# Folding camera quadcopter for first-time flyers

## Who it is for
People who order their first camera drone online. It should come out of the carton, unfold and fly. Most returns of such products are for broken propellers, dead batteries and parts bent in the post.

## What it must do
- Hover for 18 minutes on one charge.
- Film in flight at any angle from level to straight down.
- Hold its place indoors, without satellite signals.
- Sense obstacles ahead, behind and on both sides. This unit is an accessory that the user fits and removes by hand.
- Let the user change the battery without tools, and recharge it from a 5 V, 1 A USB supply within 3 hours.
- Let the user replace a propeller with one hand tool.

## Size and mass
- Folded, with propellers and obstacle unit on: at most 180 x 140 x 85 mm.
- Take-off mass: at most 200 g, safely under the 250 g at which many markets require more of the pilot.

## Loads and life
- Hard landing on one foot: 15 N upward together with 5 N along the body.
- 1,000 cycles of folding and unfolding.
- Dry use, indoors and in calm air outdoors, at 0 to 40 °C.
- A 1 m drop in its sales carton, without damage.
- Six months in a warehouse, switched off, and still enough charge to start.

## Look
A friendly cat: a face at the front, ears at the tail, a white back and one bright accent colour.

## Volume
200,000 a year.

## Design

**Hover power sets the rotor, and the rotor sets the fold**

I start with the 18 minutes. One lithium polymer cell of 1,800 mAh weighs 36 g and holds 1.8 Ah x 3.7 V = 6.7 Wh, so hover may draw 22 W at most, even if the cell is emptied. At 174 g, my mass budget, each of four rotors lifts 0.43 N. With 140 mm rotors the ideal power is 1.4 W each. Real blades, motors and electronics bring the total to about 21 W. A 100 mm rotor would fold more easily, but ideal power rises as the diameter falls, to about 29 W in all, and the cell would be empty in 14 minutes. So I take 140 mm.

That rotor doesn't fit the folded box unless something folds. With fixed arms the motor pods alone would span 176 mm, against 140 allowed. I therefore hinge each arm on a vertical axis at x = ±44.5 mm and swing it through 121°. Open, the arms point 31° ahead of or behind straight across; folded, they lie flat along the body. Open, the motors stand 153 mm apart across and 143 mm along, which leaves 13 mm and 3.4 mm between rotor discs. Folded, front and rear arms point at each other, and the lugs for propeller guards at their ends pass with 0.8 mm to spare. That fixes the 37.5 mm from hinge to motor.

Rigid propellers fail here. Folded, the hubs on one side stand 30 mm apart, so a blade reaching 70 mm would hit the neighbouring motor. Each rotor gets two separate blades on pivots 5 mm from its axis. They fling out in flight, lie along the body when folded, and swing away when they strike something, which should save many of them. They are PA6, which fills edges 0.6 mm thick more easily than PC.

The motors are bought 1503 outrunners of 3,200 rpm per volt, driving directly. Hover takes about 5 mN m each. At 4 A they give 4 x 60/(2π x 3,200) = 12 mN m, about 11 after losses, so roughly twice the hover thrust is there for short climbs if the winding resistance allows it.

**A hinge split by the body's seam**

A landing of 15 N on a foot 44.4 mm from the hinge gives 0.67 N m. The arm could turn on a steel pin through a one-piece fork, but that means an extra part and side cores in the body's mould. Instead I put the body's seam at z = 39.5 mm, inside the slots of all four forks. The upper body carries the upper cheeks and the lower body the lower ones. Arms drop in from above, and closing the body captures them. A hollow 7 mm journal on the arm turns in a ring above, and a cam under the arm turns on a 4.2 mm pivot below. The two bearings are about 11 mm apart, so each takes 0.67 N m / 11 mm = 61 N. The 5 N along the body, acting some 45 mm below the upper bearing, and the push of the arm's stop raise this to about 80 N. A screw 12 mm inboard of each hinge ties the cheeks together.

Seen from above with the nose toward you, the front right and rear left rotors turn anticlockwise and the other two clockwise, so that each rotor's reaction, up to 11 mN m, presses its open arm onto the stop. Turning the other way, it would push the arm toward folded with only a catch to hold it, and if an arm folds in flight, the drone falls. The catch is there for knocks and handling, with the arm open or folded. A forked acetal spring clicks two noses into notches 0.4 mm deep in the cam. At about 16 N/mm and 0.3 mm of preload, each nose presses with 4.8 N. On 40° flanks at 3.3 mm radius, the pair holds 2 x 4.8 x tan 40° x 3.3 = 27 mN m before friction. With friction I expect 50, and release at 140 mN m, which is under 4 N at the pod.

Three 1 mm motor wires must cross the hinge. They leave by a notch in the arm's heel, stacked one above the other close to the axis, so that folding bends them sideways and doesn't pull them.

**Camera, obstacle unit and battery**

The camera head hangs under the nose between two cheeks. A 6 mm gear motor lies on the tilt axis, inside the head and one trunnion, and needs no linkage. The head weighs less than 6 g. Even with its centre 10 mm off the axis that is 0.6 mN m, against 3 rated. A pad stops the head at level and a fin stops it at straight down. As it turns, its lower corner passes 1.5 mm above the floor. The legs set that height.

A second camera looks down from the belly and measures drift, and a barometer holds height. The main board sits on four silicone grommets, because it carries the inertial sensor.

The obstacle unit plugs into a keyed socket in the top cover. Four infrared emitters look out in turn, and one receiver under a dome hears the echoes. Two sprung fingers hold the unit until it is pulled.

The battery slides in from the tail and carries its own charger, so a spare can charge while the drone flies. Its case and the tunnel both widen by 0.5° a side toward the tail, because one long slide forms the tunnel and has to come out. A half-round tab releases the barb. An ABS plate 0.8 mm thick keeps the latch off the soft cell. A single cell needs no balancing, but peaks reach 16 A, so I use a 20 A blade connector. Behind the power button, a master switch cuts the motor bridges, and both regulators go off with it.

**Making and closing it**

At 200,000 a year the shells are injection moulded in ABS, mostly with 1.1 mm walls and about a degree of draft. The lenses are translucent PC. Two arm mouldings serve all four corners. The legs need four, as the rear hinges stand 3 mm higher. The blade screws are cold headed and thread rolled, 1.6 million a year.

Assembly goes upward from the lower body. The camera closes round its gear motor and the gimbal round the camera, so leads are laid into open halves. The gimbal, belly cover and nose go on, then the battery inlet and main board, the hinge springs, and the arms with their motors. The top group follows: upper body, ears, cover and button board. Six screws from below close the body. Blades, obstacle unit and battery come last. For service, the same six screws open it, and the button board's lead is then unplugged inside.

**Against the brief**

- Hover, 18 min: the parts as drawn add up to about 187 g, so hover takes 21 W x (187/174)^1.5 = 23 W. 6.7 Wh / 23 W gives 17 min, but only by emptying the cell. With a fifth left in it, as such cells need, that is 14 min: missed. It takes a cell of about 2,600 mAh, which is 16 g heavier, and 13 g less elsewhere: at 190 g hover takes 21 W x (190/174)^1.5 = 24 W, and four fifths of the cell's 9.6 Wh then last 19 min. To be tested, and the tightest target.
- Folded size: met, at 160 x 114 x 76 mm over blades, arms and dome, against 180 x 140 x 85 allowed. If the larger cell is all thickness, it adds 10 mm x 0.8/1.8 = 4.4 mm, which makes the height 80.
- Mass: about 187 g as drawn, leads not counted, against my budget of 174. The larger cell makes it 203, before the stronger hinges add theirs: missed, until at least 13 g come off other parts. It is to be weighed on the first build. Balance is to be checked then too, as the cell sits well behind the rotors' centre.
- Camera from level to straight down: met at both stops. There is no angle sensor, so angles between them are timed and will drift; to be tested, and if the drift spoils the framing, the head needs such a sensor.
- Holding place, and sensing on four sides: provided for; to be tested. The obstacle unit is drawn to plug in and pull off by hand; the force this takes is to be measured.
- Battery without tools: met. Charging takes 1.8 Ah / 0.9 A = 2 h plus the taper at the end, but the larger cell would need 2.9 h plus taper. Its charger must draw nearly all of the supply's 5 W: at 90% efficiency that is 9.6 Wh / 4.5 W = 2.1 h plus taper, and 3 h is to be tested.
- Propeller change: met, with one 1.5 mm hex key.
- Landing: missed by estimate, and to be tested. The upward force alone brings the hinge parts to an estimated 35 MPa, where ABS yields at about 42, and the 5 N raises that to 35 x 80/61 = 46. Toward the middle of the body, 5 N x 38 mm = 0.19 N m also exceeds the catch's 0.14, so the arm can fold. The pivots must grow in diameter, with cams and springs to match, since filling their 2 mm bores adds only 5%; the journals and cheeks need thicker walls. The springs must release at 0.25 N m or more, because the foot's lever grows to 44 mm as the arm turns, which makes 0.22 N m; folding gets stiffer.
- 1,000 folds: to be tested, wires and spring first.
- 0 to 40 °C, dry: to be tested, with flight time at the cold end. There are no seals.
- Carton drop: to be tested. An arm of about 13 g overcomes its catch at roughly 30 g of shock, so the carton's insert must hold the arms.
- Six months off: 1.8 Ah / 4,380 h = 0.4 mA would empty a full cell, so the drain must stay well below that, as the cell also loses charge by itself and has to keep enough to start. How full it must be packed is to be worked out. The drone should draw microamperes; to be tested with the cell's protection board.
- Look: met, with lit eyes, a white cover and orange ear inserts. The shells and arms are black.

The weak spots are flight time and the hinges, and both remedies add mass. For these remedies, three things have to be worked out: how the battery, its tunnel and the body make room for a cell some 4.4 mm thicker, where 13 g and more can be saved, and which pivots, cheeks and springs bear the landing.

The model that follows still has the small cell with its slow charger and the weak hinges. Please don't release it for production until both are changed.

design.py (build123d, millimetres) builds the pieces and their assembly, and ends with product, the parts list, where each made piece names the folder of its shop programs. Its other words: bodies: what moves as one, the first standing still; joins: how the copies of a body hold; joints: a tree, each at 0 in the pose drawn; after: joints that move first; holds_by: the pair that keeps a setting, or hand, or load; stops: copies that meet at the end of a range; followers: pushed along until they touch; cables: drawn only; order: each copy with the way it comes from, and how far; show: about six seconds of the product at work; comes_out: pulls right out; bends: pressed aside as the other moves; limbs: a latch, tab or flap that bends as part of its piece; yearly: how many are made in a year; spec: the ratings, loads, sizes and flows of such a product; drives: what moves each axis; tools: tool points with their payload; balances: it walks, flies, swims or balances. Part 1 of 3:

FILE: design.py
"""The nose points to -y. Right is +x, as for someone who faces the nose."""

import functools
import math

from build123d import *


ADD, CUT, KEEP = Mode.ADD, Mode.SUBTRACT, Mode.INTERSECT
ON = (Align.CENTER, Align.CENTER, Align.MIN)

# Mouldings and their screws
WALL = 1.1
THIN = 1  # wall of the cover and the lenses
DRAFT = 1
GLUE = 0.05  # gap for solvent cement
SMALL, SMALL_PILOT, SMALL_CLEAR, SMALL_BOSS, SMALL_SINK = 1.4, 1.1, 1.6, 3.2, 3  # thread-forming screw 1.4
LARGE, LARGE_PILOT, LARGE_CLEAR, LARGE_BOSS, LARGE_SINK = 1.7, 1.3, 1.9, 3.6, 3.6  # thread-forming screw 1.7
TUBE, TUBE_SOCKET, TUBE_FLOOR = 5.6, 1.4, 1.2  # screw tubes of the lower body
SMALL_L, PILOT_DEPTH = 5, 4.5
RUN = 0.2  # play of moulded pivots, pegs and seats
LEAD_IN, SMALL_LEAD_IN = 0.5, 0.3  # chamfers
FENCE_H, FENCE_PLAY = 1.5, 0.1  # walls that locate and clock bought modules

# Body. Outlines are right halves from tail to nose: x, y, and True at a corner
SEAM, BELLY, NOSE_FLOOR, NOSE_SEAM, NOSE_STEP = 39.5, 20, 27.2, -58, -39.5
PLAN = [(15.5, 68, True), (18.3, 62.5), (20.2, 57), (21.2, 53.3, True), (26.3, 35.3, True), (24.6, 27), (23.6, 16), (23.6, 4), (24.3, -8.3, True),
        (27.4, -11.5, True), (28.6, -20), (29.2, -32), (29, -45), (27.7, -54.6), (25.2, -60.2), (20.5, -63.7), (12, -65.7), (0, -66.4)]
LEAN = 3  # of the upper body's sides
TUCK = [(SEAM, 0, 0), (33, 0.08, 0.25), (26, 0.33, 0.5), (BELLY, 0.7, 0.7)]  # lower body: z, share by which it draws in toward the keel, draft
KEEL, CHIN, CHIN_FROM = 17.5, 0.7, -55
CROWN = [(-70, 28, 44, 21, 0), (-60, 31, 48.7, 18.5, 0.3), (-50, 32.5, 51.6, 15.5, 0.7), (-40, 32.5, 53.2, 14.7, 0.8), (-30, 32, 54.2, 15.5, 0.7),
         (-20, 31, 54.8, 18.5, 0.35), (-10, 30, 55.1, 21, 0), (0, 29, 55.2, 22, 0), (10, 29.5, 55.1, 22, 0), (20, 30.5, 54.9, 22, 0), (30, 31.5, 54.6, 22, 0),
         (40, 32, 54.2, 22, 0), (50, 31, 53.6, 22, 0), (60, 29, 52.6, 22, 0), (70, 26.5, 49.5, 22, 0)]  # y, half width, top, x of the crease, depth of the scoop
CROWN_BASE, FULLNESS = 36, 2.8
FLANK = [(50, [(17.7, 53.2), (18, 52.6), (26, 52), (30, 49)]), (27, [(17.2, 53.2), (18.7, 50.5), (23.2, 49.3), (27, 42)]),
         (8, [(16.7, 53.2), (19.2, 49.4), (21.3, 48.5), (25.6, 41)]), (-14, [(16.2, 53.2), (19.6, 48.4), (20.6, 47.9), (26.2, 41)])]  # facets: y, corners x, z
SHOULDER = [(12, 0.9), (36, -17)]  # the line at which the facets end
DECK_WINDOW = [(13, 36, True), (13, -6, True), (18, -13, True), (18, -30, True), (10, -39, True)]
WAIST_SCREWS = [(-22.3, -12.6), (22.3, -12.6)]
SEAM_TABS, TAB_RISE, TAB_T = [PLAN[6], PLAN[7], PLAN[10]], 1.6, 1  # line up the long walls
GILL = [(20.9, -36.4), (24, -35.6), (24, -34.3), (20.9, -34.8)]  # the vent behind the camera
PLUG_WAY, PLUG_WAY_AT, BELLY_WINDOW = (3.6, 7), (13.8, -50.5), (15.4, 5)  # pass JST SH plugs of up to 6 x 2.8

# Cover and ears
COVER = [(0, 57.8), (9, 56.9), (17.4, 54.3, True), (16, -3.7, True), (26.2, -11.3, True), (26.7, -23), (27.3, -37), (26.5, -49), (24.8, -57),
         (21.8, -62.3), (17, -65.3), (9, -67.4), (0, -68)]
COVER_SCREWS = [(-9, -47, 46), (9, -47, 46), (-9, 42, 48), (9, 42, 48)]  # x, y, foot of the boss
BUTTON_Y, BUTTON_R, BUTTON_SLIT, BUTTON_NECK, BUTTON_ROOT, BUTTON_DIP = -24.7, 5, 0.6, 5.5, -20.5, 3.1
SWITCH_Y, SWITCH_H, SWITCH_GAP, SWITCH_TRAVEL = BUTTON_Y - BUTTON_R + 0.9, 4.3, 0.25, 0.25
NECK_Y, NECK_D, NECK_FOOT = -4, 12.4, 55.2  # where the obstacle sensor stands
KEY_Z, KEY_SOCKET = 47.6, NECK_Y - SWITCH_Y  # top of the button board, and the sensor's socket from the switch
KEY_SCREWS, KEY_WIRES = [(x, y) for y in (0, KEY_SOCKET) for x in (-8.6, 8.6)], [(-2, 7 + 2 * k) for k in range(5)]
BROW_Y, BROW_R = 12.8, 45.1  # the arc along which the ears meet the cover
EARS = [(0, 59.5), (6.5, 59, True), (12.6, 65.9, True), (13.4, 65.9, True), (16.3, 62.9), (18.6, 58.7), (20, 53, True)]
EAR_INSERT = [(8.2, 55.7), (13.8, 62.5), (14.6, 62.5), (16.9, 59), (18.6, 53.4)]
EAR_PEGS, INSERT_PEG, PEG, PEG_FOOT = [(12.3, 63.3), (7, 58.3)], (14.3, 58.3), 1.2, 48.5

# Nose
EYE_X, EYE_Z, EYE_FRONT, EYE_FLOOR, EYE_BACK, EYE_RING = 16, 39.8, -65.2, -63.4, -62.3, (1.8, 2.8)
VISOR_H, VISOR_PROUD = 8.6, 0.4
LAMP_X, LAMP_Z, LAMP_FRONT, LAMP_SEAT, LAMP_D = 18.2, 32.2, -65.5, -64, 3.4
MOUTH_W, MOUTH_H, MOUTH_Z, MOUTH_FLOOR = 27, 5.6, 32.4, -60.5
NOSE_LUGS, LUG_Z, LUG_T = [(-7.5, -53), (7.5, -53)], 32.8, 1.2
LIGHT_Y, LIGHT_Z, LIGHT_SCREWS, LIGHT_WIRES, SMALL_BOARD_T = -56.4, 36.2, [(-7, 3), (7, 3)], [(-13, 3.3), (-11, 3.3)], 0.8

# Arms. A stub's and an arm's own x runs outward from the hinge; hand 1 folds toward its own +y
HINGE_X, FRONT_Y, REAR_Y, FRONT_Z, REAR_Z, SWEEP, FOLD = 44.5, -47.3, 57.5, 33, 36, 31, 121
ARMS = {"front right": (HINGE_X, FRONT_Y, FRONT_Z, -SWEEP, 1), "rear left": (-HINGE_X, REAR_Y, REAR_Z, 180 - SWEEP, 1),
        "front left": (-HINGE_X, FRONT_Y, FRONT_Z, 180 + SWEEP, -1), "rear right": (HINGE_X, REAR_Y, REAR_Z, SWEEP, -1)}
AJAR = {"front right": 3, "rear left": 0, "front left": 0, "rear right": 0}
STUB_ROOT, STUB_TIP, STUB_ROOT_W, STUB_TIP_W, STUB_CORNER, STUB_DRAFT, STUB_BEVEL = -33, 7.5, 11, 7.6, 5, 4, 1.8
CHEEK_UP, CHEEK_DOWN, CHEEK_PLAY, STUB_SCREW, TUBE_RISE = 5, 4, 0.25, -12, 3.1
ARM_L, ARM_H, HEEL = 37.5, 8, -4.3
ARM_PLAN = [(HEEL, -7.9), (31, -4.4), (31, 4.4), (HEEL, 5.6)]
ARM_HOLES = [(12.5 + 3.8 * k, y) for k in range(3) for y in (-3, 2.2)]
POD_D, POD_H, POD_BORE, POD_FLOOR, POD_CAP, POD_CAP_D = 23, 15, 20, 11.5, 1.7, 22.2
GUARD_LUG, GUARD_LUG_D, GUARD_POST_D = 12.6, 3.8, 2.4  # takes a propeller guard
JOURNAL_D, JOURNAL_BORE, JOURNAL_H, RING_WALL, PIVOT_D, PIVOT_TOP = 7, 4.8, 3.4, 1.2, 4.2, 0.9
BUTTRESS, BUTTRESS_L = 6, 7  # the open stop: how near it comes to the stub's middle, and its length
CAM_D, CAM_NOTCH, CAM_PLATE = 7.4, 0.4, 2
CAM_PROPS = [(HEEL + 0.6, -1.8, -4.2, -2.7), (0.2, 1.6, 2.9, 4.8)]  # ribs in the arm on which the cam's plate bears in a landing
CLIP_EYE, CLIP_THROAT, CLIP_TIP, CLIP_END = 5.6, 2.6, 5.1, 1.6  # half widths of the clip, and its end
CLIP_H, CLIP_PRELOAD, CLIP_FLANK, CLIP_LEAD_IN, CLIP_PEG, CLIP_PEG_D = 2.6, 0.3, 40, 0.6, STUB_SCREW - 7.3, 2.8
WIRE_D, WIRE_Z, WIRE_CLAMP = 1, 4.7, 23.5  # the motor wires in the arm
WIRE_PITCH, WIRE_STACK, WIRE_FORK = WIRE_D + 0.05, 3.8, (-18, -4.9)  # through the hinge they lie one above the other
WIRE_LANE = {FRONT_Y: -34, REAR_Y: 45}  # where they straighten out inside the body
WIRE_NOTCH, LEAD_SLOT = (0.3, -2.8, 5.6), (3, 8.6)  # way out of the heel; slot in the pod that passes the motor's plug
LEG_SCREWS, LEG_CUP, LEG_RIB = [(8.5, 0.6), (ARM_L - 1.5, 0)], 2.4, 4
LEG_AT, LEG_TOP, LEG_END, FOOT, FOOT_H = 6.9, (6.2, 9), (4.8, 7.6), (3.2, 6), 3

# Motor 1503 and blades
BELL_D, BELL_H, SHAFT_D, SHAFT_TOP, STATOR_D, STACK, STATOR_Z, TEETH, POLES = 18.5, 10.5, 2, 15, 15, 3, 3.9, 9, 12
BASE_T, BASE_TUBE, MOUNT_R, MOTOR_M, MOTOR_PITCH = 2, 6, 6, 1.6, 0.35
BEARING_D, BEARING_W, BEARING_Z = 5, 2.5, (1.4, 5.2)  # MR52
BELL_WINDOW = [(1, 2), (6.5, 2.7), (4.7, 5.8), (1, 7.3)]
PIVOT_R, BLADE_L, BLADE_EYE, BLADE_EYE_H = 5, 65, 6.5, 2.6
BLADE_EDGE = 0.6  # the least that the melt fills
BLADE = [(1.5, 2.2, 2.2, 0, 1.2, 1.7), (4, 3.6, 3.9, 8, 1.5, 1.6), (7, 5, 5.6, 15, 2.4, 1.5), (10.5, 5.8, 7.2, 19, 3.1, 1.4), (15, 6.3, 9, 20, 3.4, 1.3),
         (20, 6.3, 10.4, 18.5, 3.5, 1.25), (26, 6, 11.4, 16.5, 3.5, 1.2), (33, 5.4, 11.9, 14.5, 3.5, 1.15), (41, 4.4, 11.6, 12.7, 3.5, 1.1),
         (49, 3.1, 10.7, 11.2, 3.5, 1.05), (57, 1.8, 9, 10, 3.5, 1), (BLADE_L, 0.1, 6.8, 9, 3.5, 0.9)]  # radius, leading and trailing width, pitch angle, height, thickness
CAMBER, AEROFOIL = 0.03, (0, 0.85, 1, 0.95, 0.8, 0.5, 0)  # share of the thickness at each sixth of the chord
SHOULDER_D, SHOULDER_L, PIVOT_HEAD_D, PIVOT_HEAD_H, PIVOT_THREAD_L, PIVOT_KEY, PIVOT_KEY_DEPTH = 2.6, 2.25, 4.8, 0.8, 2.1, 1.5, 1.3
PIVOT_BLANK = MOTOR_M - 0.65 * MOTOR_PITCH
BLADE_POSE = {"front right": (-93, -95), "rear left": (90, 88), "front left": (-90, -88), "rear right": (90, 92)}  # inner and outer blade

# Camera. Its own z looks forward and its own y up
TILT_Y, TILT_Z, TILT = -51, 15.3, 90
HEAD = [(-7, -10), (11.5, -10), (11.5, 10), (-11.5, 10), (-11.5, -5.5)]
HEAD_DEPTH, HEAD_R, FACE_T, LENS, LENS_D = 8.2, 10.3, 1.8, (-4.6, -1.3), 4.4
FACE_WINDOWS = [[(-7.3, 3.6), (10.2, 3.6), (10.2, 8.7), (-6, 8.7)], [(-9.6, -4.6), (-6.2, -7.8), (10.2, -7.8), (10.2, 2.5), (-7.7, 2.5)]]
HEAD_SCREWS, FACE_PEGS, CHIP = [(-5, 6.3), (5, -6.3)], [(-9, 6.8, PEG), (8, 3.05, 1)], 6.4
CHEEK_R, CHEEK_IN, CHEEK_OUT, CHEEK_CAPS, BRIDGE_Y, BRIDGE_DEPTH = 9.3, 11.8, 18.4, [(7.3, 19.6), (4.8, 20.6)], 10.7, 5
NECK_TOP = NOSE_FLOOR - TILT_Z
GIMBAL_SCREW = (15.6, 6.6)
HANGER, LEAD_WAY, LEVEL_PAD = (15.8, -6), (12.9, 14.2), (4, 9.95, 3.8)  # the pad's width, underside and rear edge
TRUNNION_D, TRUNNION_END, GEAR_D, GEAR_FROM, GEAR_TO, GEAR_FLATS, OUTPUT_D, OUTPUT_FLATS = 8, 13, 6, -1.5, 19.5, 5, 2, 1.5

# Belly cover
BELLY_Y, BELLY_L, BELLY_W, BELLY_H, BELLY_FEET = -24, 26, 39, 5.7, [(-14.2, -32), (14.2, -32)]
FLOW_Y, VIDEO_Y, VIDEO_BOARD = -16.5, -28, (21.6, 13)
VIDEO_SOCKET, VIDEO_SOCKET_AT = (6, 2.9, 4.25), (3.7, -32.6)  # two upright JST SH sockets

# Obstacle sensor. Its own z = 0 is the seam of its halves
SENSOR_Z, SENSOR_W, SENSOR_H, SENSOR_R, SENSOR_BACK, SENSOR_FRONT, CAP_FRONT = 66.8, 23, 15.4, 4.3, 13.8, -10.3, -17.7
TAB_Y, TAB_W, TAB_L, TAB_H, DOME_Y, DOME_D, IR_D = -1.9, 32, 12.8, 6.4, -2.2, 5.2, 3
TAB_TIP, CAP_BEVEL = 9.4, 0.8
SENSOR_FOOT, NECK_LUG = (21, -0.8, 6.2), (7.5, 3, 1.2)  # width, front and back; reach, width and groove
DOME_RISE, DOME_FLARE, DOME_GAP, WELL_D = 1.8, 28, 0.15, 8.8  # skirt of the dome, and the well round the receiver
PLUG_D, PLUG_FLAT, PLUG_L, PLUG_NOSE, PLUG_FINGER, PLUG_BARB, PLUG_MOUTH = 10, 4.2, 7.4, 1.8, 3, 0.4, 0.7
SENSOR_PEGS, SENSOR_BOARD = [(-6.2, 4.8), (6.2, -8.8)], (17, 19)
SENSOR_BOARD_Z, HEADER_PINS, SOCKET_H = -0.25 - SMALL_BOARD_T, [((k - 1.5) * 1.27, 0) for k in range(4)], 4.4
SPACER, PIN, PIN_DEPTH = (5.2, 2.2, 2.5), 0.4, 3.3  # header of 1.27 mm pitch
EMITTERS = [(0, -12, 0), (10, TAB_Y, 90), (0, 8, 180), (-10, TAB_Y, 270)]  # x, y, turn from straight ahead

# Battery. Its own z = 0 is the seam of its halves
BATTERY_Z, BATTERY_NOSE, BATTERY_W, BATTERY_H, BATTERY_TAPER, BAY_PLAY = 29.1, -19.5, 27.8, 14.2, 0.5, 0.2
BAY_MOUTH, BAY_END, BAY_LINTEL, BATTERY_TAIL = 62.7, -13, 37.5, 68.3
GRIP_Y, GRIP_R, TONGUE_W, TONGUE_TIP, BARB_Y, BARB_H = 63.2, 10.6, 11.6, 44.8, 47.3, 0.9
LATCH_SLIT, LATCH_PLAY, LATCH_STOP, LATCH_LIFT, STOP_Y, STOP_X = 0.8, 0.3, 0.48, 4.2, 56.5, 7.8
GUARD, GUARD_CORNER, GUARD_FRONT, GUARD_Z = (26.4, 24.2, 0.8), 1, 42.7, -5.6  # the plate between latch and cell
CELL, CELL_FRONT, CELL_Z, TAPE = (25, 70, 10), -4.2, 0.5, (18, 40, 2)
WELD_STEP, DIRECTOR = 0.6, (0.4, 0.25)  # step joint of the halves; width and height of the ridge that melts
SOCKET, SOCKET_FLANGE = (9.2, 6.5, 4.2), (WALL + 0.15, WALL + 1.2)
CHARGER, CHARGER_Y, CHARGER_Z, CHARGER_PEGS = (24.4, 11.6), -12, -3.7, [(-9.6, -15), (5.3, -8.4)]
CHARGE_LAMP = (3.6, -11.2)
CHARGER_WIRES = [(-10.5, -8), (-8.5, -8), (-6.5, -8)]  # cell, thermistor and ground
BLADE_PITCH, INLET_SCREWS, INLET_Z = 5, [(-7.8, -22.5), (7.8, -22.5)], 28.6

# Main board
BOARD_W, BOARD_FRONT, BOARD_BACK, BOARD_Z, BOARD_T = 33, -39, 52.5, 40.5, 1
MOUNTS, GROMMET_D, GROMMET_GROOVE, GROMMET_BORE, GROMMET_LIP = [(x, y) for y in (-27.5, 47) for x in (-11.5, 11.5)], 6, 4.2, 3, 1.5
POST_CORE = (2.6, 36)  # width and top of the hollow in the two tall posts
KEY_PLUG_Y, BAROMETER, POWER_X, POWER_Y = 45.5, (-7, 9), 4.5, -30.3
PHASE_X, PHASE_Y, PHASE_PITCH, PHASE_MOUTH = 12.6, {FRONT_Y: -17.5, REAR_Y: 36.5}, 1.5, 3.4  # the motors' sockets, Pico-Lock 1.5
FRONT_PLUGS = {"tilt": 8.5, "video": 0, "lights": -8.5}
AERIAL = (14.3, 13)


def slope(degrees):
    return math.tan(math.radians(degrees))


def post(d, root, end, draft=DRAFT):
    """A round boss or core pin on the z axis, d across at its free end."""
    length = abs(end - root)
    plane = Plane((0, 0, root), x_dir=(1, 0, 0), z_dir=(0, 0, 1 if end > root else -1))
    return Solid.make_cone(d / 2 + length * slope(draft), d / 2, length, plane) if draft else Solid.make_cylinder(d / 2, length, plane)


def lead_in(d, mouth, way, size=LEAD_IN):
    """The chamfer at the mouth of a bore that runs up (way 1) or down the z axis."""
    return post(d - 0.2, mouth - way * 0.1, mouth + way * (size + 0.1), 45)


def rod(d, start, end):
    """A cylinder on the x axis."""
    return Solid.make_cylinder(d / 2, abs(end - start), Plane((min(start, end), 0, 0), x_dir=(0, 1, 0), z_dir=(1, 0, 0)))


def block(x0, x1, y0, y1, z0, z1):
    return Solid.make_box(abs(x1 - x0), abs(y1 - y0), abs(z1 - z0), Plane((min(x0, x1), min(y0, y1), min(z0, z1))))


def inset(points, by):
    """The corners of a polygon whose sides have all moved inward."""
    ring = [Vector(p[0], p[1]) for p in points]
    turn = math.copysign(1, sum(a.cross(b).Z for a, b in zip(ring, ring[1:] + ring[:1])))
    moved = []
    for before, here, after in zip(ring[-1:] + ring, ring, ring[1:] + ring[:1]):
        m, n = (Vector(0, 0, turn).cross(side).normalized() for side in (here - before, after - here))
        moved.append(tuple(here + (m + n) * (by / (1 + m.dot(n))))[:2])
    return moved


def polygon(points, plane=Plane.XY):
    return Wire.make_polygon([plane.from_local_coords(p) for p in points])


def wedge(points, root, end, draft=DRAFT):
    """A polygon drawn along z; it is true at root and narrows toward end."""
    return Solid.make_loft([polygon(points, Plane.XY.offset(root)), polygon(inset(points, abs(end - root) * slope(draft)), Plane.XY.offset(end))], ruled=True)


def corners(x0, x1, y0, y1):
    return [(x0, y0), (x1, y0), (x1, y1), (x0, y1)]


def fence(width, length, floor, way):
    """A low wall that locates and clocks a module on a floor; it opens toward its top."""
    seat = corners(-(width + FENCE_PLAY) / 2, (width + FENCE_PLAY) / 2, -(length + FENCE_PLAY) / 2, (length + FENCE_PLAY) / 2)
    return wedge(inset(seat, -WALL), floor - way * WALL / 2, floor + way * FENCE_H) - wedge(seat, floor, floor + 2 * way * FENCE_H, -8)


def outline(half, z, by=0, tuck=0):
    """A symmetric outline of lines and curves from its right half, drawn in by a margin and tucked toward the keel."""
    ring = half + [(-p[0], *p[1:]) for p in half[::-1] if p[0]]
    first = next(k for k, p in enumerate(ring) if p[2:])
    ring = ring[first:] + ring[:first]
    tucked = [(p[0] - math.copysign(tuck * max(abs(p[0]) - KEEL, 0), p[0]), p[1] + tuck * CHIN * max(CHIN_FROM - p[1], 0)) for p in ring]
    points = [Vector(x, y, z) for x, y in inset(tucked, by)]
    ends, edges = [k for k, p in enumerate(ring) if p[2:]] + [len(ring)], []
    for a, b in zip(ends, ends[1:]):
        run, true = (points + points[:1])[a:b + 1], (ring + ring[:1])[a:b + 1]
        along = [sum(math.dist(p[:2], q[:2]) for p, q in zip(true[:k], true[1:])) for k in range(len(true))]
        edges.append(Edge.make_spline(run, parameters=along) if len(run) > 2 else Edge.make_line(*run))
    return Wire(edges)


# ---------------------------------------------------------------- the body's skin

def crown_arch(k, depth):
    """Left scoop, middle and right scoop of one section of the back, at a depth below the cover's outside."""
    y, half, top, crease, scoop = CROWN[k]
    before, after = CROWN[max(k - 1, 0)], CROWN[min(k + 1, len(CROWN) - 1)]
    wide, high = half - depth, top - CROWN_BASE - depth * math.hypot(1, (after[2] - before[2]) / (after[0] - before[0]))
    height = lambda x: (1 - abs(x / wide) ** FULLNESS) ** (1 / FULLNESS)
    middle = [Vector(crease * i / 4, y, CROWN_BASE + high * height(crease * i / 4)) for i in range(-4, 5)]
    right = [middle[-1]]
    for i in range(1, 8):
        turn = math.atan2(height(crease), crease / wide) * (1 - i / 7)
        reach = (math.cos(turn) ** FULLNESS + math.sin(turn) ** FULLNESS) ** (-1 / FULLNESS)
        dent = scoop * math.sin(math.pi * i / 5) * (i < 5)
        right.append(Vector(wide * reach * math.cos(turn), y, CROWN_BASE + high * reach * math.sin(turn) - dent))
    return [Vector(-p.X, p.Y, p.Z) for p in right[::-1]], middle, right


@functools.cache
def crown(depth, down_to=None):
    """The domed back below a depth: solid, or a skin that ends at a second depth."""
    curve = lambda run: Edge.make_spline(run, parameters=list(range(len(run)))) if len(run) > 2 else Edge.make_line(*run)
    sections = []
    for k in range(len(CROWN)):
        top = crown_arch(k, depth)
        under = [run[::-1] for run in crown_arch(k, down_to)[::-1]] if down_to else []
        closing = [[top[2][-1], under[0][0]], *under, [under[2][-1], top[0][0]]] if under else [[top[2][-1], top[0][0]]]
        sections.append(Wire([curve(run) for run in (*top, *closing)]))
    return Solid.make_loft(sections)


def flank(wall):
    """What the facets take off the right side of the upper body."""
    sections = [polygon(inset([(facets[0][0], 62), *facets, (36, facets[-1][1]), (36, 62)], -wall), Plane.XZ.offset(-y)) for y, facets in FLANK]
    behind = wedge(inset([*SHOULDER, (40, 60), (12, 60)], -wall), SEAM - 2, 66, -LEAN)
    return Solid.make_loft(sections, ruled=True) & behind


@functools.cache
def upper_hull(wall):
    with BuildPart() as hull:
        add(Solid.make_loft([outline(PLAN, z, wall + (z - SEAM) * slope(LEAN)) for z in (SEAM, 58)], ruled=True))
        add(crown(THIN + GLUE + wall), mode=KEEP)
        add([flank(wall), flank(wall).mirror(Plane.YZ)], mode=CUT)
    return hull.part


@functools.cache
def lower_hull(wall):
    under_nose = [(-72, NOSE_FLOOR + 1.6), (NOSE_SEAM, NOSE_FLOOR), (NOSE_STEP, NOSE_FLOOR), (NOSE_STEP + 1.8, BELLY - 2), (-72, BELLY - 2)]
    with BuildPart() as hull:
        add(Solid.make_loft([outline(PLAN, z, draft + wall * (1 + tuck / 4), tuck) for z, tuck, draft in TUCK]))
        extrude(Face(polygon(inset(under_nose, -wall), Plane.YZ)), amount=40, both=True, mode=CUT)
        if wall:
            split(bisect_by=Plane.XY.offset(BELLY + wall), keep=Keep.TOP)
    return hull.part


def behind_nose(side):
    """Everything behind the seam of the nose, on one side of the main seam."""
    return wedge(corners(-90, 90, NOSE_SEAM, 90), SEAM, SEAM + 25 * side)


def at_stub(arm):
    x, y, z, angle, hand = ARMS[arm]
    return Pos(x, y, 0) * Rot(0, 0, angle)


def handed(points, hand):
    return [(x, y * hand) for x, y in points][::hand]


@functools.cache
def stub(arm, side, wall):
    """The upper (1) or lower (-1) cheek of an arm's fork."""
    z = ARMS[arm][2]
    face = z + ARM_H + CHEEK_UP if side > 0 else z - CHEEK_DOWN
    with BuildPart() as cheek:
        with BuildSketch(Plane.XY.offset(SEAM)) as plan:
            Polygon(*inset([(STUB_ROOT, -STUB_ROOT_W), (STUB_TIP, -STUB_TIP_W), (STUB_TIP, STUB_TIP_W), (STUB_ROOT, STUB_ROOT_W)], wall), align=None)
            fillet(plan.vertices().group_by(Axis.X)[-1], STUB_CORNER - wall)
        extrude(amount=face - SEAM - side * wall, taper=STUB_DRAFT)
        rim = cheek.faces().sort_by(Axis.Z)[-1 if side > 0 else 0].edges().sort_by(Axis.X)[1:]
        if side > 0:
            chamfer(rim, STUB_BEVEL - 0.6 * wall)
        else:
            fillet(rim, 1.6 - wall)
    return cheek.part.moved(at_stub(arm))


def stub_room(arm, side):
    """The hollow of a cheek, less the buttress on which the open arm's heel stops"""
    z, hand = ARMS[arm][2], ARMS[arm][4]
    plan = handed([(HEEL - BUTTRESS_L, -9), (HEEL + 1, -9), (HEEL + 1, -BUTTRESS), (HEEL - 2, -BUTTRESS)], hand)
    buttress = wedge(plan, z + ARM_H + CHEEK_UP if side > 0 else z - CHEEK_DOWN, SEAM - side, 0.5)
    return stub(arm, side, WALL) - buttress.moved(at_stub(arm))


def fork_slot(arm, side):
    """The slot in which an arm swings; its two ends are the arm's stops."""
    z, hand = ARMS[arm][2], ARMS[arm][4]
    far, near = (Vector(*p).rotate(Axis.Z, FOLD) for p in ARM_PLAN[2:])
    along = lambda y: (near.X + (far.X - near.X) * (y - near.Y) / (far.Y - near.Y), y)
    plan = handed([(HEEL, -13), (13, -13), (13, 13), along(13), along(0), (HEEL, -4)], hand)
    root = z + ARM_H + CHEEK_PLAY if side > 0 else z - CHEEK_PLAY
    return wedge(plan, root, SEAM - side, -DRAFT).moved(at_stub(arm))


def body_screws():
    """x, y and the top of the tube for each screw that closes the body."""
    in_stubs = [(*tuple((at_stub(arm) * Pos(STUB_SCREW, 0)).position)[:2], ARMS[arm][2] + TUBE_RISE) for arm in ARMS]
    return in_stubs + [(x, y, SEAM) for x, y in WAIST_SCREWS]


def both_sides(points):
    return [(side * x, *rest) for x, *rest in points for side in (-1, 1)]


def pack_size(y):
    """Half the width and half the height of the battery, which tapers with its bay."""
    grown = (y - BATTERY_NOSE) * slope(BATTERY_TAPER)
    return BATTERY_W / 2 + grown, BATTERY_H / 2 + grown


def bay(wall, start, end):
    """The battery tunnel, grown by a wall."""
    sizes = [(y, *(half + BAY_PLAY + wall for half in pack_size(y))) for y in (start, end)]
    return Solid.make_loft([polygon(corners(-w, w, BATTERY_Z - h, BATTERY_Z + h), Plane.XZ.offset(-y)) for y, w, h in sizes], ruled=True)


def tail_notch():
    """Where the battery's cap closes the tail."""
    profile = [(BAY_MOUTH, 15), (90, 15), (90, BAY_LINTEL + (90 - BAY_MOUTH) * slope(DRAFT)), (BAY_MOUTH, BAY_LINTEL)]
    return Solid.extrude(Face(polygon(profile, Plane.YZ.offset(-24))), (48, 0, 0))


# ---------------------------------------------------------------- body

@functools.cache
def make_upper_body():
    with BuildPart() as body:
        add(upper_hull(0))
        add([stub(arm, 1, 0) for arm in ARMS])
        add(upper_hull(WALL), mode=CUT)
        add([stub_room(arm, 1) for arm in ARMS], mode=CUT)
        add([fork_slot(arm, 1) for arm in ARMS], mode=CUT)
        add(behind_nose(1), mode=KEEP)
        extrude(Face(outline(DECK_WINDOW, 45)), amount=15, dir=(0, 0, 1), mode=CUT)
        for arm, (_, _, z, _, _) in ARMS.items():  # closed bearing rings, each tied to its screw's boss and to the tip by a rib
            foot, roof, bore = z + ARM_H + CHEEK_PLAY, z + ARM_H + CHEEK_UP - WALL / 2, JOURNAL_D + RUN
            rib = wedge(corners(STUB_SCREW, STUB_TIP, -WALL / 2, WALL / 2), roof, foot + LEAD_IN, 0.5).moved(at_stub(arm)) & stub(arm, 1, WALL / 2)
            add(rib)
            with Locations(at_stub(arm)):
                add(post(bore + 2 * RING_WALL, roof, foot))
                add([post(bore - 0.05, foot - 1, roof - WALL / 2, 0.5), lead_in(bore, foot, 1)], mode=CUT)
                add(Pos(STUB_SCREW - TUBE / 2 - 1.3, 0) * post(2, roof, z - CHEEK_DOWN + WALL + CLIP_H + RUN, 0.5))  # keeps the clip on its tube
        for k, (x, y, top) in enumerate(body_screws()):
            roof, end = top - TUBE_RISE + ARM_H + CHEEK_UP - WALL / 2, top - TUBE_SOCKET
            boss = post(LARGE_BOSS, roof if k < len(ARMS) else 56, end, 0.5)
            boss = Pos(x, y) * boss.chamfer(SMALL_LEAD_IN, None, boss.edges().sort_by(Axis.Z)[:1])
            add(boss if k < len(ARMS) else boss & crown(THIN + WALL / 2))
            add(Pos(x, y) * post(LARGE_PILOT - 0.05, end - 0.2, end + 6, 0.5), mode=CUT)
        for x, y, foot in COVER_SCREWS:  # cups for the cover's bosses
            add((Pos(x, y) * post(SMALL_BOSS + 0.3 + 2 * WALL, 58, foot - WALL)) & crown(THIN + WALL / 2))
            with Locations((x, y)):
                add([post(SMALL_BOSS + 0.3, 58, foot), post(SMALL_CLEAR, foot + 1, foot - 2, 0)], mode=CUT)
        with BuildSketch(Plane.XY.offset(47)):  # holes for the ears' pegs, square to leave room for cement
            with Locations(*both_sides([*EAR_PEGS, INSERT_PEG])):
                Rectangle(PEG + RUN, PEG + RUN)
        extrude(amount=11, mode=CUT)
    return body.part


def gills():
    return [wedge(handed([(side * x, y * side) for x, y in GILL], side), BELLY - 1, BELLY + 8) for side in (-1, 1)]


def wire_fork(arm):
    """Holds a motor's three wires clear of the screw and the seam while the body is closed"""
    z, hand = ARMS[arm][2], ARMS[arm][4]
    foot, top, half = z + WIRE_STACK - 1.5 * WIRE_PITCH, z + WIRE_STACK + 2.2 * WIRE_PITCH, WIRE_D / 2
    with BuildPart() as fork:
        add(wedge(corners(-1.1, 1.1, -half - WALL - 0.1, half + WALL + 0.1), z - CHEEK_DOWN - 4, top, 0.5))
        add([wedge(corners(-2, 2, -half, half), foot, top, -0.5), wedge(corners(-2, 2, -half, half), top - LEAD_IN, top + 0.1, -45)], mode=CUT)
    placed = fork.part.moved(at_stub(arm) * Pos(WIRE_FORK[0], WIRE_FORK[1] * hand))
    return placed & (stub(arm, -1, WALL / 2) + lower_hull(WALL / 2) + block(-60, 60, -70, 70, z, 50))


def seam_tab(x, y):
    """A rib on the lower wall that stands up inside the upper one"""
    side, face = math.copysign(1, x), abs(x) - WALL - 0.15
    rib = wedge(corners(side * (face - WALL), side * abs(x), y - TAB_T / 2, y + TAB_T / 2), SEAM + TAB_RISE, BELLY, -0.7)
    tab = [(0, SEAM), (face, SEAM), (face - 0.05, SEAM + TAB_RISE - LEAD_IN), (face - LEAD_IN, SEAM + TAB_RISE), (0, SEAM + TAB_RISE)]
    return rib & (lower_hull(WALL / 2) + Solid.extrude(Face(polygon([(side * u, z) for u, z in tab], Plane.XZ.offset(1 - y))), (0, 2, 0)))


@functools.cache
def make_lower_body():
    floor, ledge = BELLY + WALL, BOARD_Z - GROMMET_LIP
    with BuildPart() as body:
        add(lower_hull(0))
        add([stub(arm, -1, 0) for arm in ARMS])
        add(lower_hull(WALL) - wedge(corners(-30, 30, 59.5, 75), BELLY, BAY_LINTEL + 1.5), mode=CUT)
        add([stub_room(arm, -1) for arm in ARMS], mode=CUT)
        add([fork_slot(arm, -1) for arm in ARMS], mode=CUT)
        add(behind_nose(-1), mode=KEEP)
        sides = [(side * (pack_size(y)[0] + BAY_PLAY + WALL + 0.4), y) for side, y in ((-1, BAY_END), (1, BAY_END), (1, 61), (-1, 61))]
        add(wedge(sides, floor - WALL / 2, SEAM, 0.5) & bay(WALL + 0.6, BAY_END - 1, 62).moved(Pos(0, 0, -0.5)))  # battery tunnel
        add([bay(0, BAY_END - 1, 70), tail_notch()], mode=CUT)
        with BuildSketch(Plane.XY.offset(BELLY - 1)):  # room for the battery's grip, and the window for its barb
            with Locations((0, GRIP_Y)):
                Circle(GRIP_R + 0.3)
            with Locations((0, BARB_Y + LATCH_PLAY)):
                Rectangle(TONGUE_W + 0.6, 3.2, align=(Align.CENTER, Align.MAX))
        extrude(amount=4, mode=CUT)
        for arm, (_, _, z, _, _) in ARMS.items():  # pivots, and pegs that key the clips
            with Locations(at_stub(arm)):
                pivot = post(PIVOT_D - 0.05, z - CHEEK_DOWN + WALL / 2, z + PIVOT_TOP, 0.6)
                add(pivot.chamfer(SMALL_LEAD_IN, None, pivot.edges().sort_by(Axis.Z)[-1:]) - post(PIVOT_D - 2 * WALL, z + PIVOT_TOP + 1, z - CHEEK_DOWN))
                add(Pos(CLIP_PEG, 0) * post(CLIP_PEG_D, z - CHEEK_DOWN + WALL / 2, z - CHEEK_DOWN + WALL + CLIP_H - RUN, 0))
        add([wire_fork(arm) for arm in ARMS] + [seam_tab(x, y) for x, y in both_sides(SEAM_TABS)])
        add(gills(), mode=CUT)
        for k, (x, y, top) in enumerate(body_screws()):
            tube = Pos(x, y) * post(TUBE, top - TUBE_RISE - CHEEK_DOWN + WALL / 2 if k < len(ARMS) else BELLY, top, 0.5)
            add(tube if k < len(ARMS) else tube & lower_hull(WALL / 2))
            with Locations((x, y)):
                add([post(LARGE_SINK, BELLY - 1, top - TUBE_SOCKET - TUBE_FLOOR, 0.5), post(LARGE_CLEAR, top, top - 3, 0),
                     post(LARGE_BOSS + 0.3, top + 1, top - TUBE_SOCKET, 0), lead_in(LARGE_BOSS + 0.3, top, -1, SMALL_LEAD_IN)], mode=CUT)
        for x, y in MOUNTS:  # posts for the main board's grommets; the tall ones are cored from below
            with Locations((x, y)):
                add([post(4.6, BAY_LINTEL if y > BAY_END else floor - WALL / 2, ledge, 0.5), post(GROMMET_BORE - 0.05, ledge - 0.5, ledge + 2 * GROMMET_LIP + BOARD_T, 0.5)])
                add(post(SMALL_PILOT - 0.05, 45, ledge - 0.5, 0.5), mode=CUT)
                if y < BAY_END:
                    add(post(POST_CORE[0], BELLY - 1, POST_CORE[1], 0.5), mode=CUT)
        for places, root, top in ((INLET_SCREWS, floor, INLET_Z), (NOSE_LUGS, NOSE_FLOOR + WALL, LUG_Z)):
            with Locations(*places):
                add(post(SMALL_BOSS, root - WALL / 2, top))
                add(post(SMALL_PILOT, top + 1, top - PILOT_DEPTH, 0), mode=CUT)
        with Locations(*both_sides([(HANGER[0], TILT_Y - HANGER[1], NOSE_FLOOR)])):
            add(post(SMALL_CLEAR, -1, WALL + 1, 0), mode=CUT)
        with Locations(*[(x, y, BELLY) for x, y in BELLY_FEET]):  # bosses for the belly cover
            add(post(SMALL_BOSS, WALL / 2, PILOT_DEPTH + WALL, 0.5))
            add(post(SMALL_PILOT, -1, PILOT_DEPTH, 0), mode=CUT)
        with Locations(*both_sides([(*PLUG_WAY_AT, NOSE_FLOOR)])):  # ways for the gimbal's plugs, and a window round the video module's sockets
            Box(*PLUG_WAY, 4, mode=CUT)
        with Locations((0, VIDEO_SOCKET_AT[1], BELLY)):
            Box(*BELLY_WINDOW, 4, mode=CUT)
    return body.part


def sensor_plug(d, top, length, draft=0.5):
    """The keyed, tapered shape of the sensor's plug, of its bore and of its socket."""
    with BuildSketch() as shape:
        Circle(d / 2)
        with Locations((0, PLUG_FLAT + (d - PLUG_D) / 2)):
            Rectangle(d, d, align=(Align.CENTER, Align.MIN), mode=CUT)
    return Solid.extrude_taper(Pos(0, NECK_Y, top) * shape.face(), (0, 0, -length), draft)


@functools.cache
def make_top_cover():
    with BuildPart() as cover:
        extrude(Face(outline(COVER, SEAM)), amount=20, dir=(0, 0, 1))
        add(crown(0, THIN), mode=KEEP)
        for x, y, foot in COVER_SCREWS:
            add((Pos(x, y) * post(SMALL_BOSS, 58, foot)) & crown(THIN / 2))
            add(Pos(x, y) * post(SMALL_PILOT - 0.05, foot - 1, foot + PILOT_DEPTH, 0.7), mode=CUT)
        with Locations((0, NECK_Y)):  # socket for the sensor
            add(post(PLUG_D + 2 * THIN - 0.1, NECK_FOOT - THIN / 2, NECK_FOOT - PLUG_L))
        add([sensor_plug(PLUG_D, NECK_FOOT + 0.5, PLUG_L + 1), sensor_plug(PLUG_D + 2 * PLUG_MOUTH + 1, NECK_FOOT + 0.5, PLUG_MOUTH + 0.6, 45)], mode=CUT)
        with Locations((0, SWITCH_Y)):  # plunger, and bosses for the button board
            add(post(1.5, 53.8, KEY_Z + SWITCH_H + SWITCH_GAP))
        for x, y in KEY_SCREWS:
            add((Pos(x, SWITCH_Y + y) * post(SMALL_BOSS, 58, KEY_Z)) & crown(THIN / 2))
            add(Pos(x, SWITCH_Y + y) * post(SMALL_PILOT - 0.05, KEY_Z - 1, KEY_Z + SMALL_L - 0.2, 0.7), mode=CUT)
        with BuildSketch(Plane((0, BUTTON_Y, 52))):  # the slit that frees the power button
            Circle(BUTTON_R + BUTTON_SLIT)
            Circle(BUTTON_R, mode=CUT)
            Rectangle(BUTTON_NECK, 2 * BUTTON_R, align=(Align.CENTER, Align.MIN), mode=CUT)
        extrude(amount=4, mode=CUT)
        with BuildSketch(Plane((0, BUTTON_Y, 52))):  # the slits of its sign
            Circle(3)
            Circle(3 - BUTTON_SLIT, mode=CUT)
            Polygon((0, 0), (-4, -3.6), (4, -3.6), align=None, mode=CUT)
            with Locations((0, -1.65)):
                Rectangle(BUTTON_SLIT, 3.1)
        extrude(amount=4, mode=CUT)
    return cover.part


def make_button_board():
    """Hangs under the cover and carries the power switch and the sensor's socket"""
    with BuildPart() as board:
        with BuildSketch() as shape:
            with Locations((0, 0.8), (0, KEY_SOCKET)):
                Rectangle(22.4, 9.6)
            Rectangle(8, KEY_SOCKET, align=(Align.CENTER, Align.MIN))
            with Locations(*both_sides([(PLUG_D / 2 - 0.5, KEY_SOCKET)])):  # windows for the barbs of the sensor's plug
                Rectangle(2.8, PLUG_FINGER + 1.4, mode=CUT)
            fillet(shape.vertices(), 0.6)
            with Locations(*KEY_SCREWS):
                Circle(SMALL_CLEAR / 2, mode=CUT)
        extrude(amount=SMALL_BOARD_T)
    return board.part


def ear_plate(plan, proud):
    """A plate that lies on the tail, behind the cover."""
    with BuildPart() as plate:
        extrude(plan, amount=20, dir=(0, 0, 1))
        with Locations((0, BROW_Y, SEAM - 1)):
            Cylinder(BROW_R, 30, align=ON, mode=CUT)
        add(crown(-proud, THIN), mode=KEEP)
    return plate.part


def ear_triangle(side, margin):
    return Face(polygon(inset([(side * x, y) for x, y in EAR_INSERT], -margin), Plane.XY.offset(SEAM)))


def ear_peg(x, y):
    return (Pos(x, y) * post(PEG, 58, PEG_FOOT, 0)) & crown(THIN / 2)


@functools.cache
def make_ear_trim():
    with BuildPart() as trim:
        add(ear_plate(Face(outline(EARS, SEAM)), 0.2))
        for side in (-1, 1):
            extrude(ear_triangle(side, RUN / 2), amount=20, dir=(0, 0, 1), mode=CUT)
        add([ear_peg(x, y) for x, y in both_sides(EAR_PEGS)])
    return trim.part


@functools.cache
def make_right_ear_insert():
    with BuildPart() as insert:
        add(ear_plate(ear_triangle(1, 0), 0))
        add(ear_peg(*INSERT_PEG))
    return insert.part


def make_left_ear_insert():
    with BuildPart() as insert:
        add(make_right_ear_insert())
        mirror(about=Plane.YZ, mode=Mode.REPLACE)
    return insert.part


# ---------------------------------------------------------------- nose

FORWARD = Rot(90, 0, 0)  # turns a piece's z toward the nose


def nose_post(d, x, z, root, end, draft=DRAFT):
    """A post along the body, from y = root to y = end."""
    return Pos(x, 0, z) * FORWARD * post(d, -root, -end, draft)


def nose_wedge(x0, x1, z0, z1, root, end, draft=DRAFT):
    return FORWARD * wedge(corners(x0, x1, z0, z1), -root, -end, draft)


def nose_room(wall):
    """The hollow of the nose, less the backing of its mouth and eyes."""
    mouth = nose_wedge(-MOUTH_W / 2 - wall, MOUTH_W / 2 + wall, 24, MOUTH_Z + MOUTH_H / 2 + wall, -68, MOUTH_FLOOR + wall)
    eyes = [nose_wedge(side * (EYE_X - 4.6), side * 34, MOUTH_Z + 3.2, 52, -68, EYE_FLOOR + wall) for side in (-1, 1)]
    return (upper_hull(wall) + lower_hull(wall)) - mouth - eyes


def eye_ring(margin):
    with BuildSketch() as ring:
        Circle(EYE_RING[1] + margin)
        Circle(EYE_RING[0] - margin, mode=CUT)
        with Locations((0, 1 + margin)):
            Rectangle(8, 4, align=(Align.CENTER, Align.MIN), mode=CUT)
    return ring.sketch


@functools.cache
def make_nose():
    with BuildPart() as nose:
        extrude(Face(outline(PLAN, EYE_Z - VISOR_H, -VISOR_PROUD)), amount=2 * VISOR_H, dir=(0, 0, 1))
        with BuildSketch(Plane((0, NOSE_SEAM - 2, EYE_Z), x_dir=(1, 0, 0), z_dir=(0, -1, 0))):  # the visor that joins the eyes
            SlotCenterToCenter(2 * EYE_X + 2.4, VISOR_H)
        extrude(amount=9, taper=DRAFT, mode=KEEP)
        add([upper_hull(0), lower_hull(0)])
        for side in (-1, 1):
            add(nose_post(7.6, side * LAMP_X, LAMP_Z, NOSE_SEAM - 0.5, LAMP_FRONT, 4))
            add(nose_post(8, side * EYE_X, EYE_Z, EYE_BACK + 1, EYE_FRONT))
        add(nose_room(WALL), mode=CUT)
        split(bisect_by=Plane.XZ.offset(-NOSE_SEAM), keep=Keep.TOP)
        add(nose_wedge(-MOUTH_W / 2, MOUTH_W / 2, MOUTH_Z - MOUTH_H / 2, MOUTH_Z + MOUTH_H / 2, MOUTH_FLOOR, -68, -DRAFT), mode=CUT)
        for side in (-1, 1):
            add([nose_post(5.2, side * LAMP_X, LAMP_Z, NOSE_SEAM + 1, LAMP_SEAT), nose_post(LAMP_D + RUN, side * LAMP_X, LAMP_Z, -60, -67, 0),
                 nose_post(5.4, side * LAMP_X, LAMP_Z, -67, LAMP_FRONT + 0.5, 10)], mode=CUT)
            lid = Pos(side * EYE_X, -66, EYE_Z + 1.7) * Rot(0, -10 * side, 0) * block(-6, 6, -4, 4, 0, 4)
            add(nose_post(6.6, side * EYE_X, EYE_Z, -68, EYE_FLOOR) - lid, mode=CUT)  # the eye, under its slanted lid
            extrude(Pos(side * EYE_X, EYE_BACK + 0.5, EYE_Z) * FORWARD * eye_ring(RUN / 2), amount=2, mode=CUT)
        for x, y in LIGHT_SCREWS:
            add(nose_post(SMALL_BOSS, x, LIGHT_Z + y, -65.3, LIGHT_Y - SMALL_BOARD_T))
            add(nose_post(SMALL_PILOT, x, LIGHT_Z + y, LIGHT_Y, LIGHT_Y - SMALL_L - 0.6, 0), mode=CUT)
        for x, y in NOSE_LUGS:
            add(nose_wedge(x - 2.3, x + 2.3, LUG_Z - 0.05, LUG_Z + LUG_T + 0.05, MOUTH_FLOOR + 0.5, y + 2.2, 0.5))
            add(Pos(x, y) * post(SMALL_CLEAR, LUG_Z - 1, LUG_Z + 3, 0), mode=CUT)
    return nose.part


def make_eye_lens():
    with BuildPart() as lens:
        add(post(6.6, 0, -THIN))
        extrude(eye_ring(0), amount=EYE_BACK - EYE_FLOOR + 0.4)
    return lens.part


def domed(d, flange, neck, rise):
    """A round lens on a flange, whose face is z = 0."""
    with BuildPart() as lens:
        with BuildSketch(Plane.XZ):
            with BuildLine():
                Polyline((0, neck + rise), (0, -THIN), (flange / 2, -THIN), (flange / 2, 0), (d / 2, 0), (d / 2, neck))
                TangentArc((0, neck + rise), (d / 2, neck), tangent=(1, 0))
            make_face()
        revolve(axis=Axis.Z)
    return lens.part


def make_lamp_lens():
    return domed(LAMP_D, 5, 1, 0.5)


def make_light_board():
    """Stands behind the nose and carries its four lamps"""
    with BuildPart() as board:
        with BuildSketch() as shape:
            Rectangle(40.6, 12.6)
            with Locations((0, -0.5)):
                Rectangle(23, 8, align=(Align.CENTER, Align.MAX), mode=CUT)
            fillet(shape.vertices(), 1)
            with Locations(*LIGHT_SCREWS):
                Circle(SMALL_CLEAR / 2, mode=CUT)
        extrude(amount=SMALL_BOARD_T)
    return board.part


# ---------------------------------------------------------------- arms

def arm_plan(hand, by):
    with BuildSketch() as plan:
        Polygon(*handed(inset(ARM_PLAN, by), hand), align=None)
        fillet(plan.vertices().group_by(Axis.X)[0].sort_by(Axis.Y)[-1 if hand > 0 else 0], 4.3 - by)
    return plan.sketch


def arm_form(hand, wall):
    """Beam and pod; with a wall, the channel and the room under the motor."""
    with BuildPart() as form:
        extrude(arm_plan(hand, wall), amount=ARM_H - wall, dir=(0, 0, 1), taper=DRAFT)
        if not wall:
            fillet(form.faces().sort_by(Axis.Z)[-1].edges(), 0.5)
        with BuildSketch():
            with Locations((ARM_L, 0)):
                Circle(POD_D / 2 - wall)
        extrude(amount=POD_FLOOR - wall if wall else POD_H, taper=DRAFT)
    return form.part

def wire_notch(hand):
    """The wires leave by the heel's inner corner, which faces the body through the whole swing"""
    x, y, top = WIRE_NOTCH
    return wedge(handed(corners(HEEL - 1, x, y, 7), hand), -1, top)


def arm(hand):
    with BuildPart() as piece:
        add(arm_form(hand, 0))
        fillet(piece.edges().group_by(Axis.Z)[-1], 0.5)
        for d, top in ((GUARD_LUG_D, 3), (GUARD_POST_D, 6)):
            with BuildSketch():
                with Locations((ARM_L + GUARD_LUG - d / 2, 0)):
                    SlotOverall(2 * d, d)
            extrude(amount=top, taper=DRAFT)
        add(arm_form(hand, WALL) - block(HEEL, JOURNAL_D / 2, -9, 9, WIRE_NOTCH[2], ARM_H), mode=CUT)  # the roof is thicker under the journal
        add([wedge(handed(corners(*prop), hand), ARM_H - WALL / 2, CAM_PLATE, 0.7) for prop in CAM_PROPS])
        add(wire_notch(hand), mode=CUT)
        x, y = LEG_SCREWS[0]  # a rib ties the journal to the screw's boss
        add(wedge(handed(corners(JOURNAL_BORE / 2 + 0.3, x, y - WALL / 2, y + WALL / 2), hand), ARM_H - WALL / 2, LEG_CUP + LEAD_IN, 0.7))
        add(post(JOURNAL_D - 0.05, ARM_H - WALL / 2, ARM_H + JOURNAL_H, 0.5))  # hollow journal
        chamfer(piece.edges().filter_by(GeomType.CIRCLE).filter_by_position(Axis.Z, ARM_H + JOURNAL_H - 0.01, ARM_H + JOURNAL_H + 0.01), LEAD_IN)
        add(post(JOURNAL_BORE, ARM_H - 3, ARM_H + JOURNAL_H + 0.1, 0.5), mode=CUT)
        with Locations((ARM_L, 0)):
            add(post(POD_BORE, POD_H + 1, POD_FLOOR), mode=CUT)
        with BuildSketch(Plane((ARM_L, 0, POD_FLOOR - 2))):  # the motor's screws and leads
            with PolarLocations(MOUNT_R, 3):
                Circle(MOTOR_M / 2 + 0.1)
            with Locations((-MOUNT_R - 0.6, 0)):
                RectangleRounded(*LEAD_SLOT, 0.6)
        extrude(amount=3, mode=CUT)
        with BuildSketch(Plane.XY.offset(ARM_H - 2)):
            with Locations(*handed(ARM_HOLES, hand)):
                SlotOverall(1.8, 1.1)
        extrude(amount=3, mode=CUT)
        for (x, y), roof in zip(LEG_SCREWS, (ARM_H, POD_FLOOR)):
            with Locations((x, y * hand)):
                add(post(SMALL_BOSS, roof - WALL / 2, LEG_CUP))
                add(post(SMALL_PILOT, LEG_CUP - 1, LEG_CUP + PILOT_DEPTH, 0), mode=CUT)
    return piece.part


@functools.cache
def make_arm_a():
    return arm(1)


@functools.cache
def make_arm_b():
    return arm(-1)


def leg_column(height, wall):
    with BuildPart() as column:
        for z, (deep, wide) in ((-WALL + 0.5 + wall, LEG_TOP), (FOOT_H - height + wall, LEG_END)):
            with BuildSketch(Plane((ARM_L + LEG_AT, 0, z))) as section:
                Rectangle(deep - 2 * wall, wide - 2 * wall)
                chamfer(section.vertices(), 1.3 - 0.6 * wall)
        loft()
    return column.part


def leg(hand, height):
    """The arm's undercover, with the pod's cap, the leg, and the notched cam of the hinge."""
    cam_foot = WALL - CHEEK_DOWN
    with BuildPart() as piece:
        with Locations((ARM_L, 0)):
            add(post(POD_CAP_D, 0, -POD_CAP))
        fillet(piece.edges().group_by(Axis.Z)[0], 0.8)
        with BuildSketch():
            with Locations((ARM_L + GUARD_LUG - GUARD_LUG_D / 2, 0)):
                SlotOverall(2 * GUARD_LUG_D, GUARD_LUG_D)
        extrude(amount=-POD_CAP + 0.3)
        add(leg_column(height, 0))
        with BuildSketch(Plane((ARM_L + LEG_AT, 0, FOOT_H - height))):
            RectangleRounded(*FOOT, 0.6)
        extrude(amount=-FOOT_H, taper=DRAFT)
        with BuildSketch():
            add(arm_plan(hand, WALL + 0.1))
            with Locations((ARM_L, 0)):
                Circle(POD_D / 2 - WALL - 0.1)
        extrude(amount=THIN)
        with BuildSketch():  # thicker from the cam to the first screw
            add(arm_plan(hand, WALL + 0.1))
            Rectangle(2 * LEG_SCREWS[0][0], 20, mode=KEEP)
        extrude(amount=CAM_PLATE)
        with Locations((ARM_L, 0)):
            add(post(POD_D - 4 * WALL, 2, WALL - POD_CAP, 0), mode=CUT)
        add(leg_column(height, WALL) & post(POD_D - 4 * WALL + 0.2, 2, -50, 0).moved(Pos(ARM_L, 0)), mode=CUT)
        for side in (-1, 1):  # ribs that carry the leg across the cap
            add(wedge(corners(ARM_L - 8.8, ARM_L + 8.8, side * 3.6, side * (3.6 + WALL)), WALL / 2 - POD_CAP, LEG_RIB, 0.5))
        add([post(CAM_D, 0, cam_foot + SMALL_LEAD_IN, 0), post(CAM_D - 2 * SMALL_LEAD_IN, cam_foot + SMALL_LEAD_IN, cam_foot, 45)])
        add(post(PIVOT_D + RUN - 0.05, cam_foot - 0.1, PIVOT_TOP + RUN, 0.5), mode=CUT)
        with BuildSketch(Plane.XY.offset(cam_foot)):  # the clip's notches for open and folded
            for turn in (90, 270, 90 - FOLD * hand, 270 - FOLD * hand):
                add(Rot(0, 0, turn) * clip_nose(CAM_D / 2 - CAM_NOTCH))
        extrude(amount=-cam_foot, mode=CUT)
        for (x, y), root in zip(LEG_SCREWS, (THIN / 2, -POD_CAP + WALL / 2)):
            with Locations((x, y * hand)):
                add(post(SMALL_SINK + 2 * THIN, root, LEG_CUP))
                add([post(SMALL_SINK, -POD_CAP - 1, LEG_CUP - WALL), post(SMALL_CLEAR, 0, LEG_CUP + 1, 0)], mode=CUT)
    return piece.part


def make_front_leg_a():
    return leg(1, FRONT_Z)


def make_front_leg_b():
    return leg(-1, FRONT_Z)


def make_rear_leg_a():
    return leg(1, REAR_Z)


def make_rear_leg_b():
    return leg(-1, REAR_Z)


def clip_nose(tip):
    """A V that points at the hinge's axis from +x."""
    foot = 0.25 + 1.1 / slope(CLIP_FLANK)
    return Face(polygon([(tip, -0.25), (tip + 1.1, -foot), (tip + 1.1, foot), (tip, 0.25)]))


def clip_throat():
    """The room between the jaws, which thin toward their noses so that they bend evenly."""
    jaw = CAM_D / 2 + RUN
    with BuildSketch() as throat:
        Polygon((STUB_SCREW, -CLIP_THROAT), (-2, -jaw), (5, -jaw), (5, jaw), (-2, jaw), (STUB_SCREW, CLIP_THROAT), align=None)
        with Locations((STUB_SCREW, 0)):
            Circle(TUBE / 2 + WALL, mode=CUT)
        fillet(throat.vertices().group_by(Axis.X)[0], 1)
    return throat.sketch


def make_hinge_clip():
    """A fork spring of 16 N/mm a jaw, whose two noses click into the cam: it holds the arm with 0.05 N m and lets go at 0.14.
    Its eye is a push fit on the screw's tube, for handling; in use a peg keys it and a post keeps it down"""
    tip = CAM_D / 2 - CAM_NOTCH - CLIP_PRELOAD
    with BuildPart() as clip:
        with BuildSketch():
            with Locations((STUB_SCREW, 0)):
                Circle(CLIP_EYE)
            Polygon((STUB_SCREW, -CLIP_EYE), (CLIP_END, -CLIP_TIP), (CLIP_END, CLIP_TIP), (STUB_SCREW, CLIP_EYE), align=None)
            add(clip_throat(), mode=CUT)
            add([Rot(0, 0, turn) * clip_nose(tip) for turn in (90, 270)])
            with Locations((CLIP_PEG, 0)):  # a slot, so that only the eye fixes the clip lengthwise
                RectangleRounded(CLIP_PEG_D + 2 * RUN + 2 * WALL, CLIP_PEG_D + RUN + 2 * WALL, 0.5)
                Rectangle(CLIP_PEG_D + 2 * RUN, CLIP_PEG_D + RUN, mode=CUT)
            with Locations((STUB_SCREW, 0)):
                Circle(TUBE / 2 + 0.01, mode=CUT)
        extrude(amount=CLIP_H)
        add(lead_in(2 * tip, CLIP_H, -1, CLIP_LEAD_IN), mode=CUT)  # the cam spreads the noses as it comes down
    return clip.part


def make_wire_clamp():
    """Hangs under the arm's roof, drawn as stretched over the wires; z = 0 is their middle"""
    with BuildPart() as clamp:
        add(block(-2, 2, -2.6, 2.6, -1.3, ARM_H - WALL - WIRE_Z - GLUE))
        add([block(-3, 3, -1.5 * WIRE_PITCH, 1.5 * WIRE_PITCH, -WIRE_D / 2, WIRE_D / 2), block(-3, 3, -0.25, 0.25, -2, 0)], mode=CUT)
    return clamp.part


# ---------------------------------------------------------------- motor (bought) and blades

def make_motor_base():
    with BuildPart() as base:
        with BuildSketch():
            Circle(4.2)
            with PolarLocations(MOUNT_R / 2, 3):
                SlotCenterToCenter(MOUNT_R, 3.4)
            with PolarLocations(MOUNT_R, 3):
                Circle(MOTOR_M / 2, mode=CUT)
        extrude(amount=BASE_T)
        Cylinder(BASE_TUBE / 2, BEARING_Z[1] + BEARING_W, align=ON)
        add([post(BEARING_D, -1, BEARING_Z[0] + BEARING_W, 0), post(BEARING_D, 9, BEARING_Z[1], 0), post(BEARING_D - 0.8, -1, 9, 0)], mode=CUT)
    return base.part


def make_motor_stator():
    with BuildPart() as stator:
        with BuildSketch(Plane.XY.offset(STATOR_Z)):
            Circle(STATOR_D / 2)
            Circle(STATOR_D / 2 - 0.6, mode=CUT)
            with PolarLocations(STATOR_D / 2, TEETH, 180 / TEETH):
                Rectangle(2, 1, mode=CUT)
            Circle(BASE_TUBE / 2 + 0.9)
            with PolarLocations(5.3, TEETH):
                Rectangle(3.6, 1.2)
            Circle(BASE_TUBE / 2, mode=CUT)
        extrude(amount=STACK)
        with BuildSketch(Plane.XY.offset(STATOR_Z - 0.9)):  # coils
            with PolarLocations(5.4, TEETH):
                RectangleRounded(2.6, 2.8, 0.6)
        extrude(amount=STACK + 1.8)
    return stator.part


def make_motor_bearing():
    with BuildPart() as bearing:
        Cylinder(BEARING_D / 2, BEARING_W, align=ON)
        Cylinder(SHAFT_D / 2 + 0.02, BEARING_W, align=ON, mode=CUT)
    return bearing.part


def make_motor_bell():
    with BuildPart() as bell:
        add(post(BELL_D, 2.8, BELL_H, 0))
        chamfer(bell.edges().group_by(Axis.Z)[-1], 0.4)
        add(post(BELL_D - 1.2, 2, BELL_H - 2.1, 0), mode=CUT)
        with BuildSketch(Plane.XY.offset(BELL_H)) as windows:
            Polygon(*BELL_WINDOW, align=None)
            fillet(windows.vertices(), 1)
            with Locations((PIVOT_R, 0)):
                Circle(MOTOR_M / 2)
            mirror(about=Plane.XZ)
            mirror(about=Plane.YZ)
        extrude(amount=-3, mode=CUT)
        add([post(SHAFT_D, 0.4, SHAFT_TOP, 0), post(3, BELL_H - 1, BEARING_Z[1] + BEARING_W + 0.05, 0), post(3.4, BEARING_Z[0] - 0.45, BEARING_Z[0] - 0.05, 0)])  # shaft, hub and clip
        chamfer(bell.edges().group_by(Axis.Z)[-1], 0.2)
    return bell.part
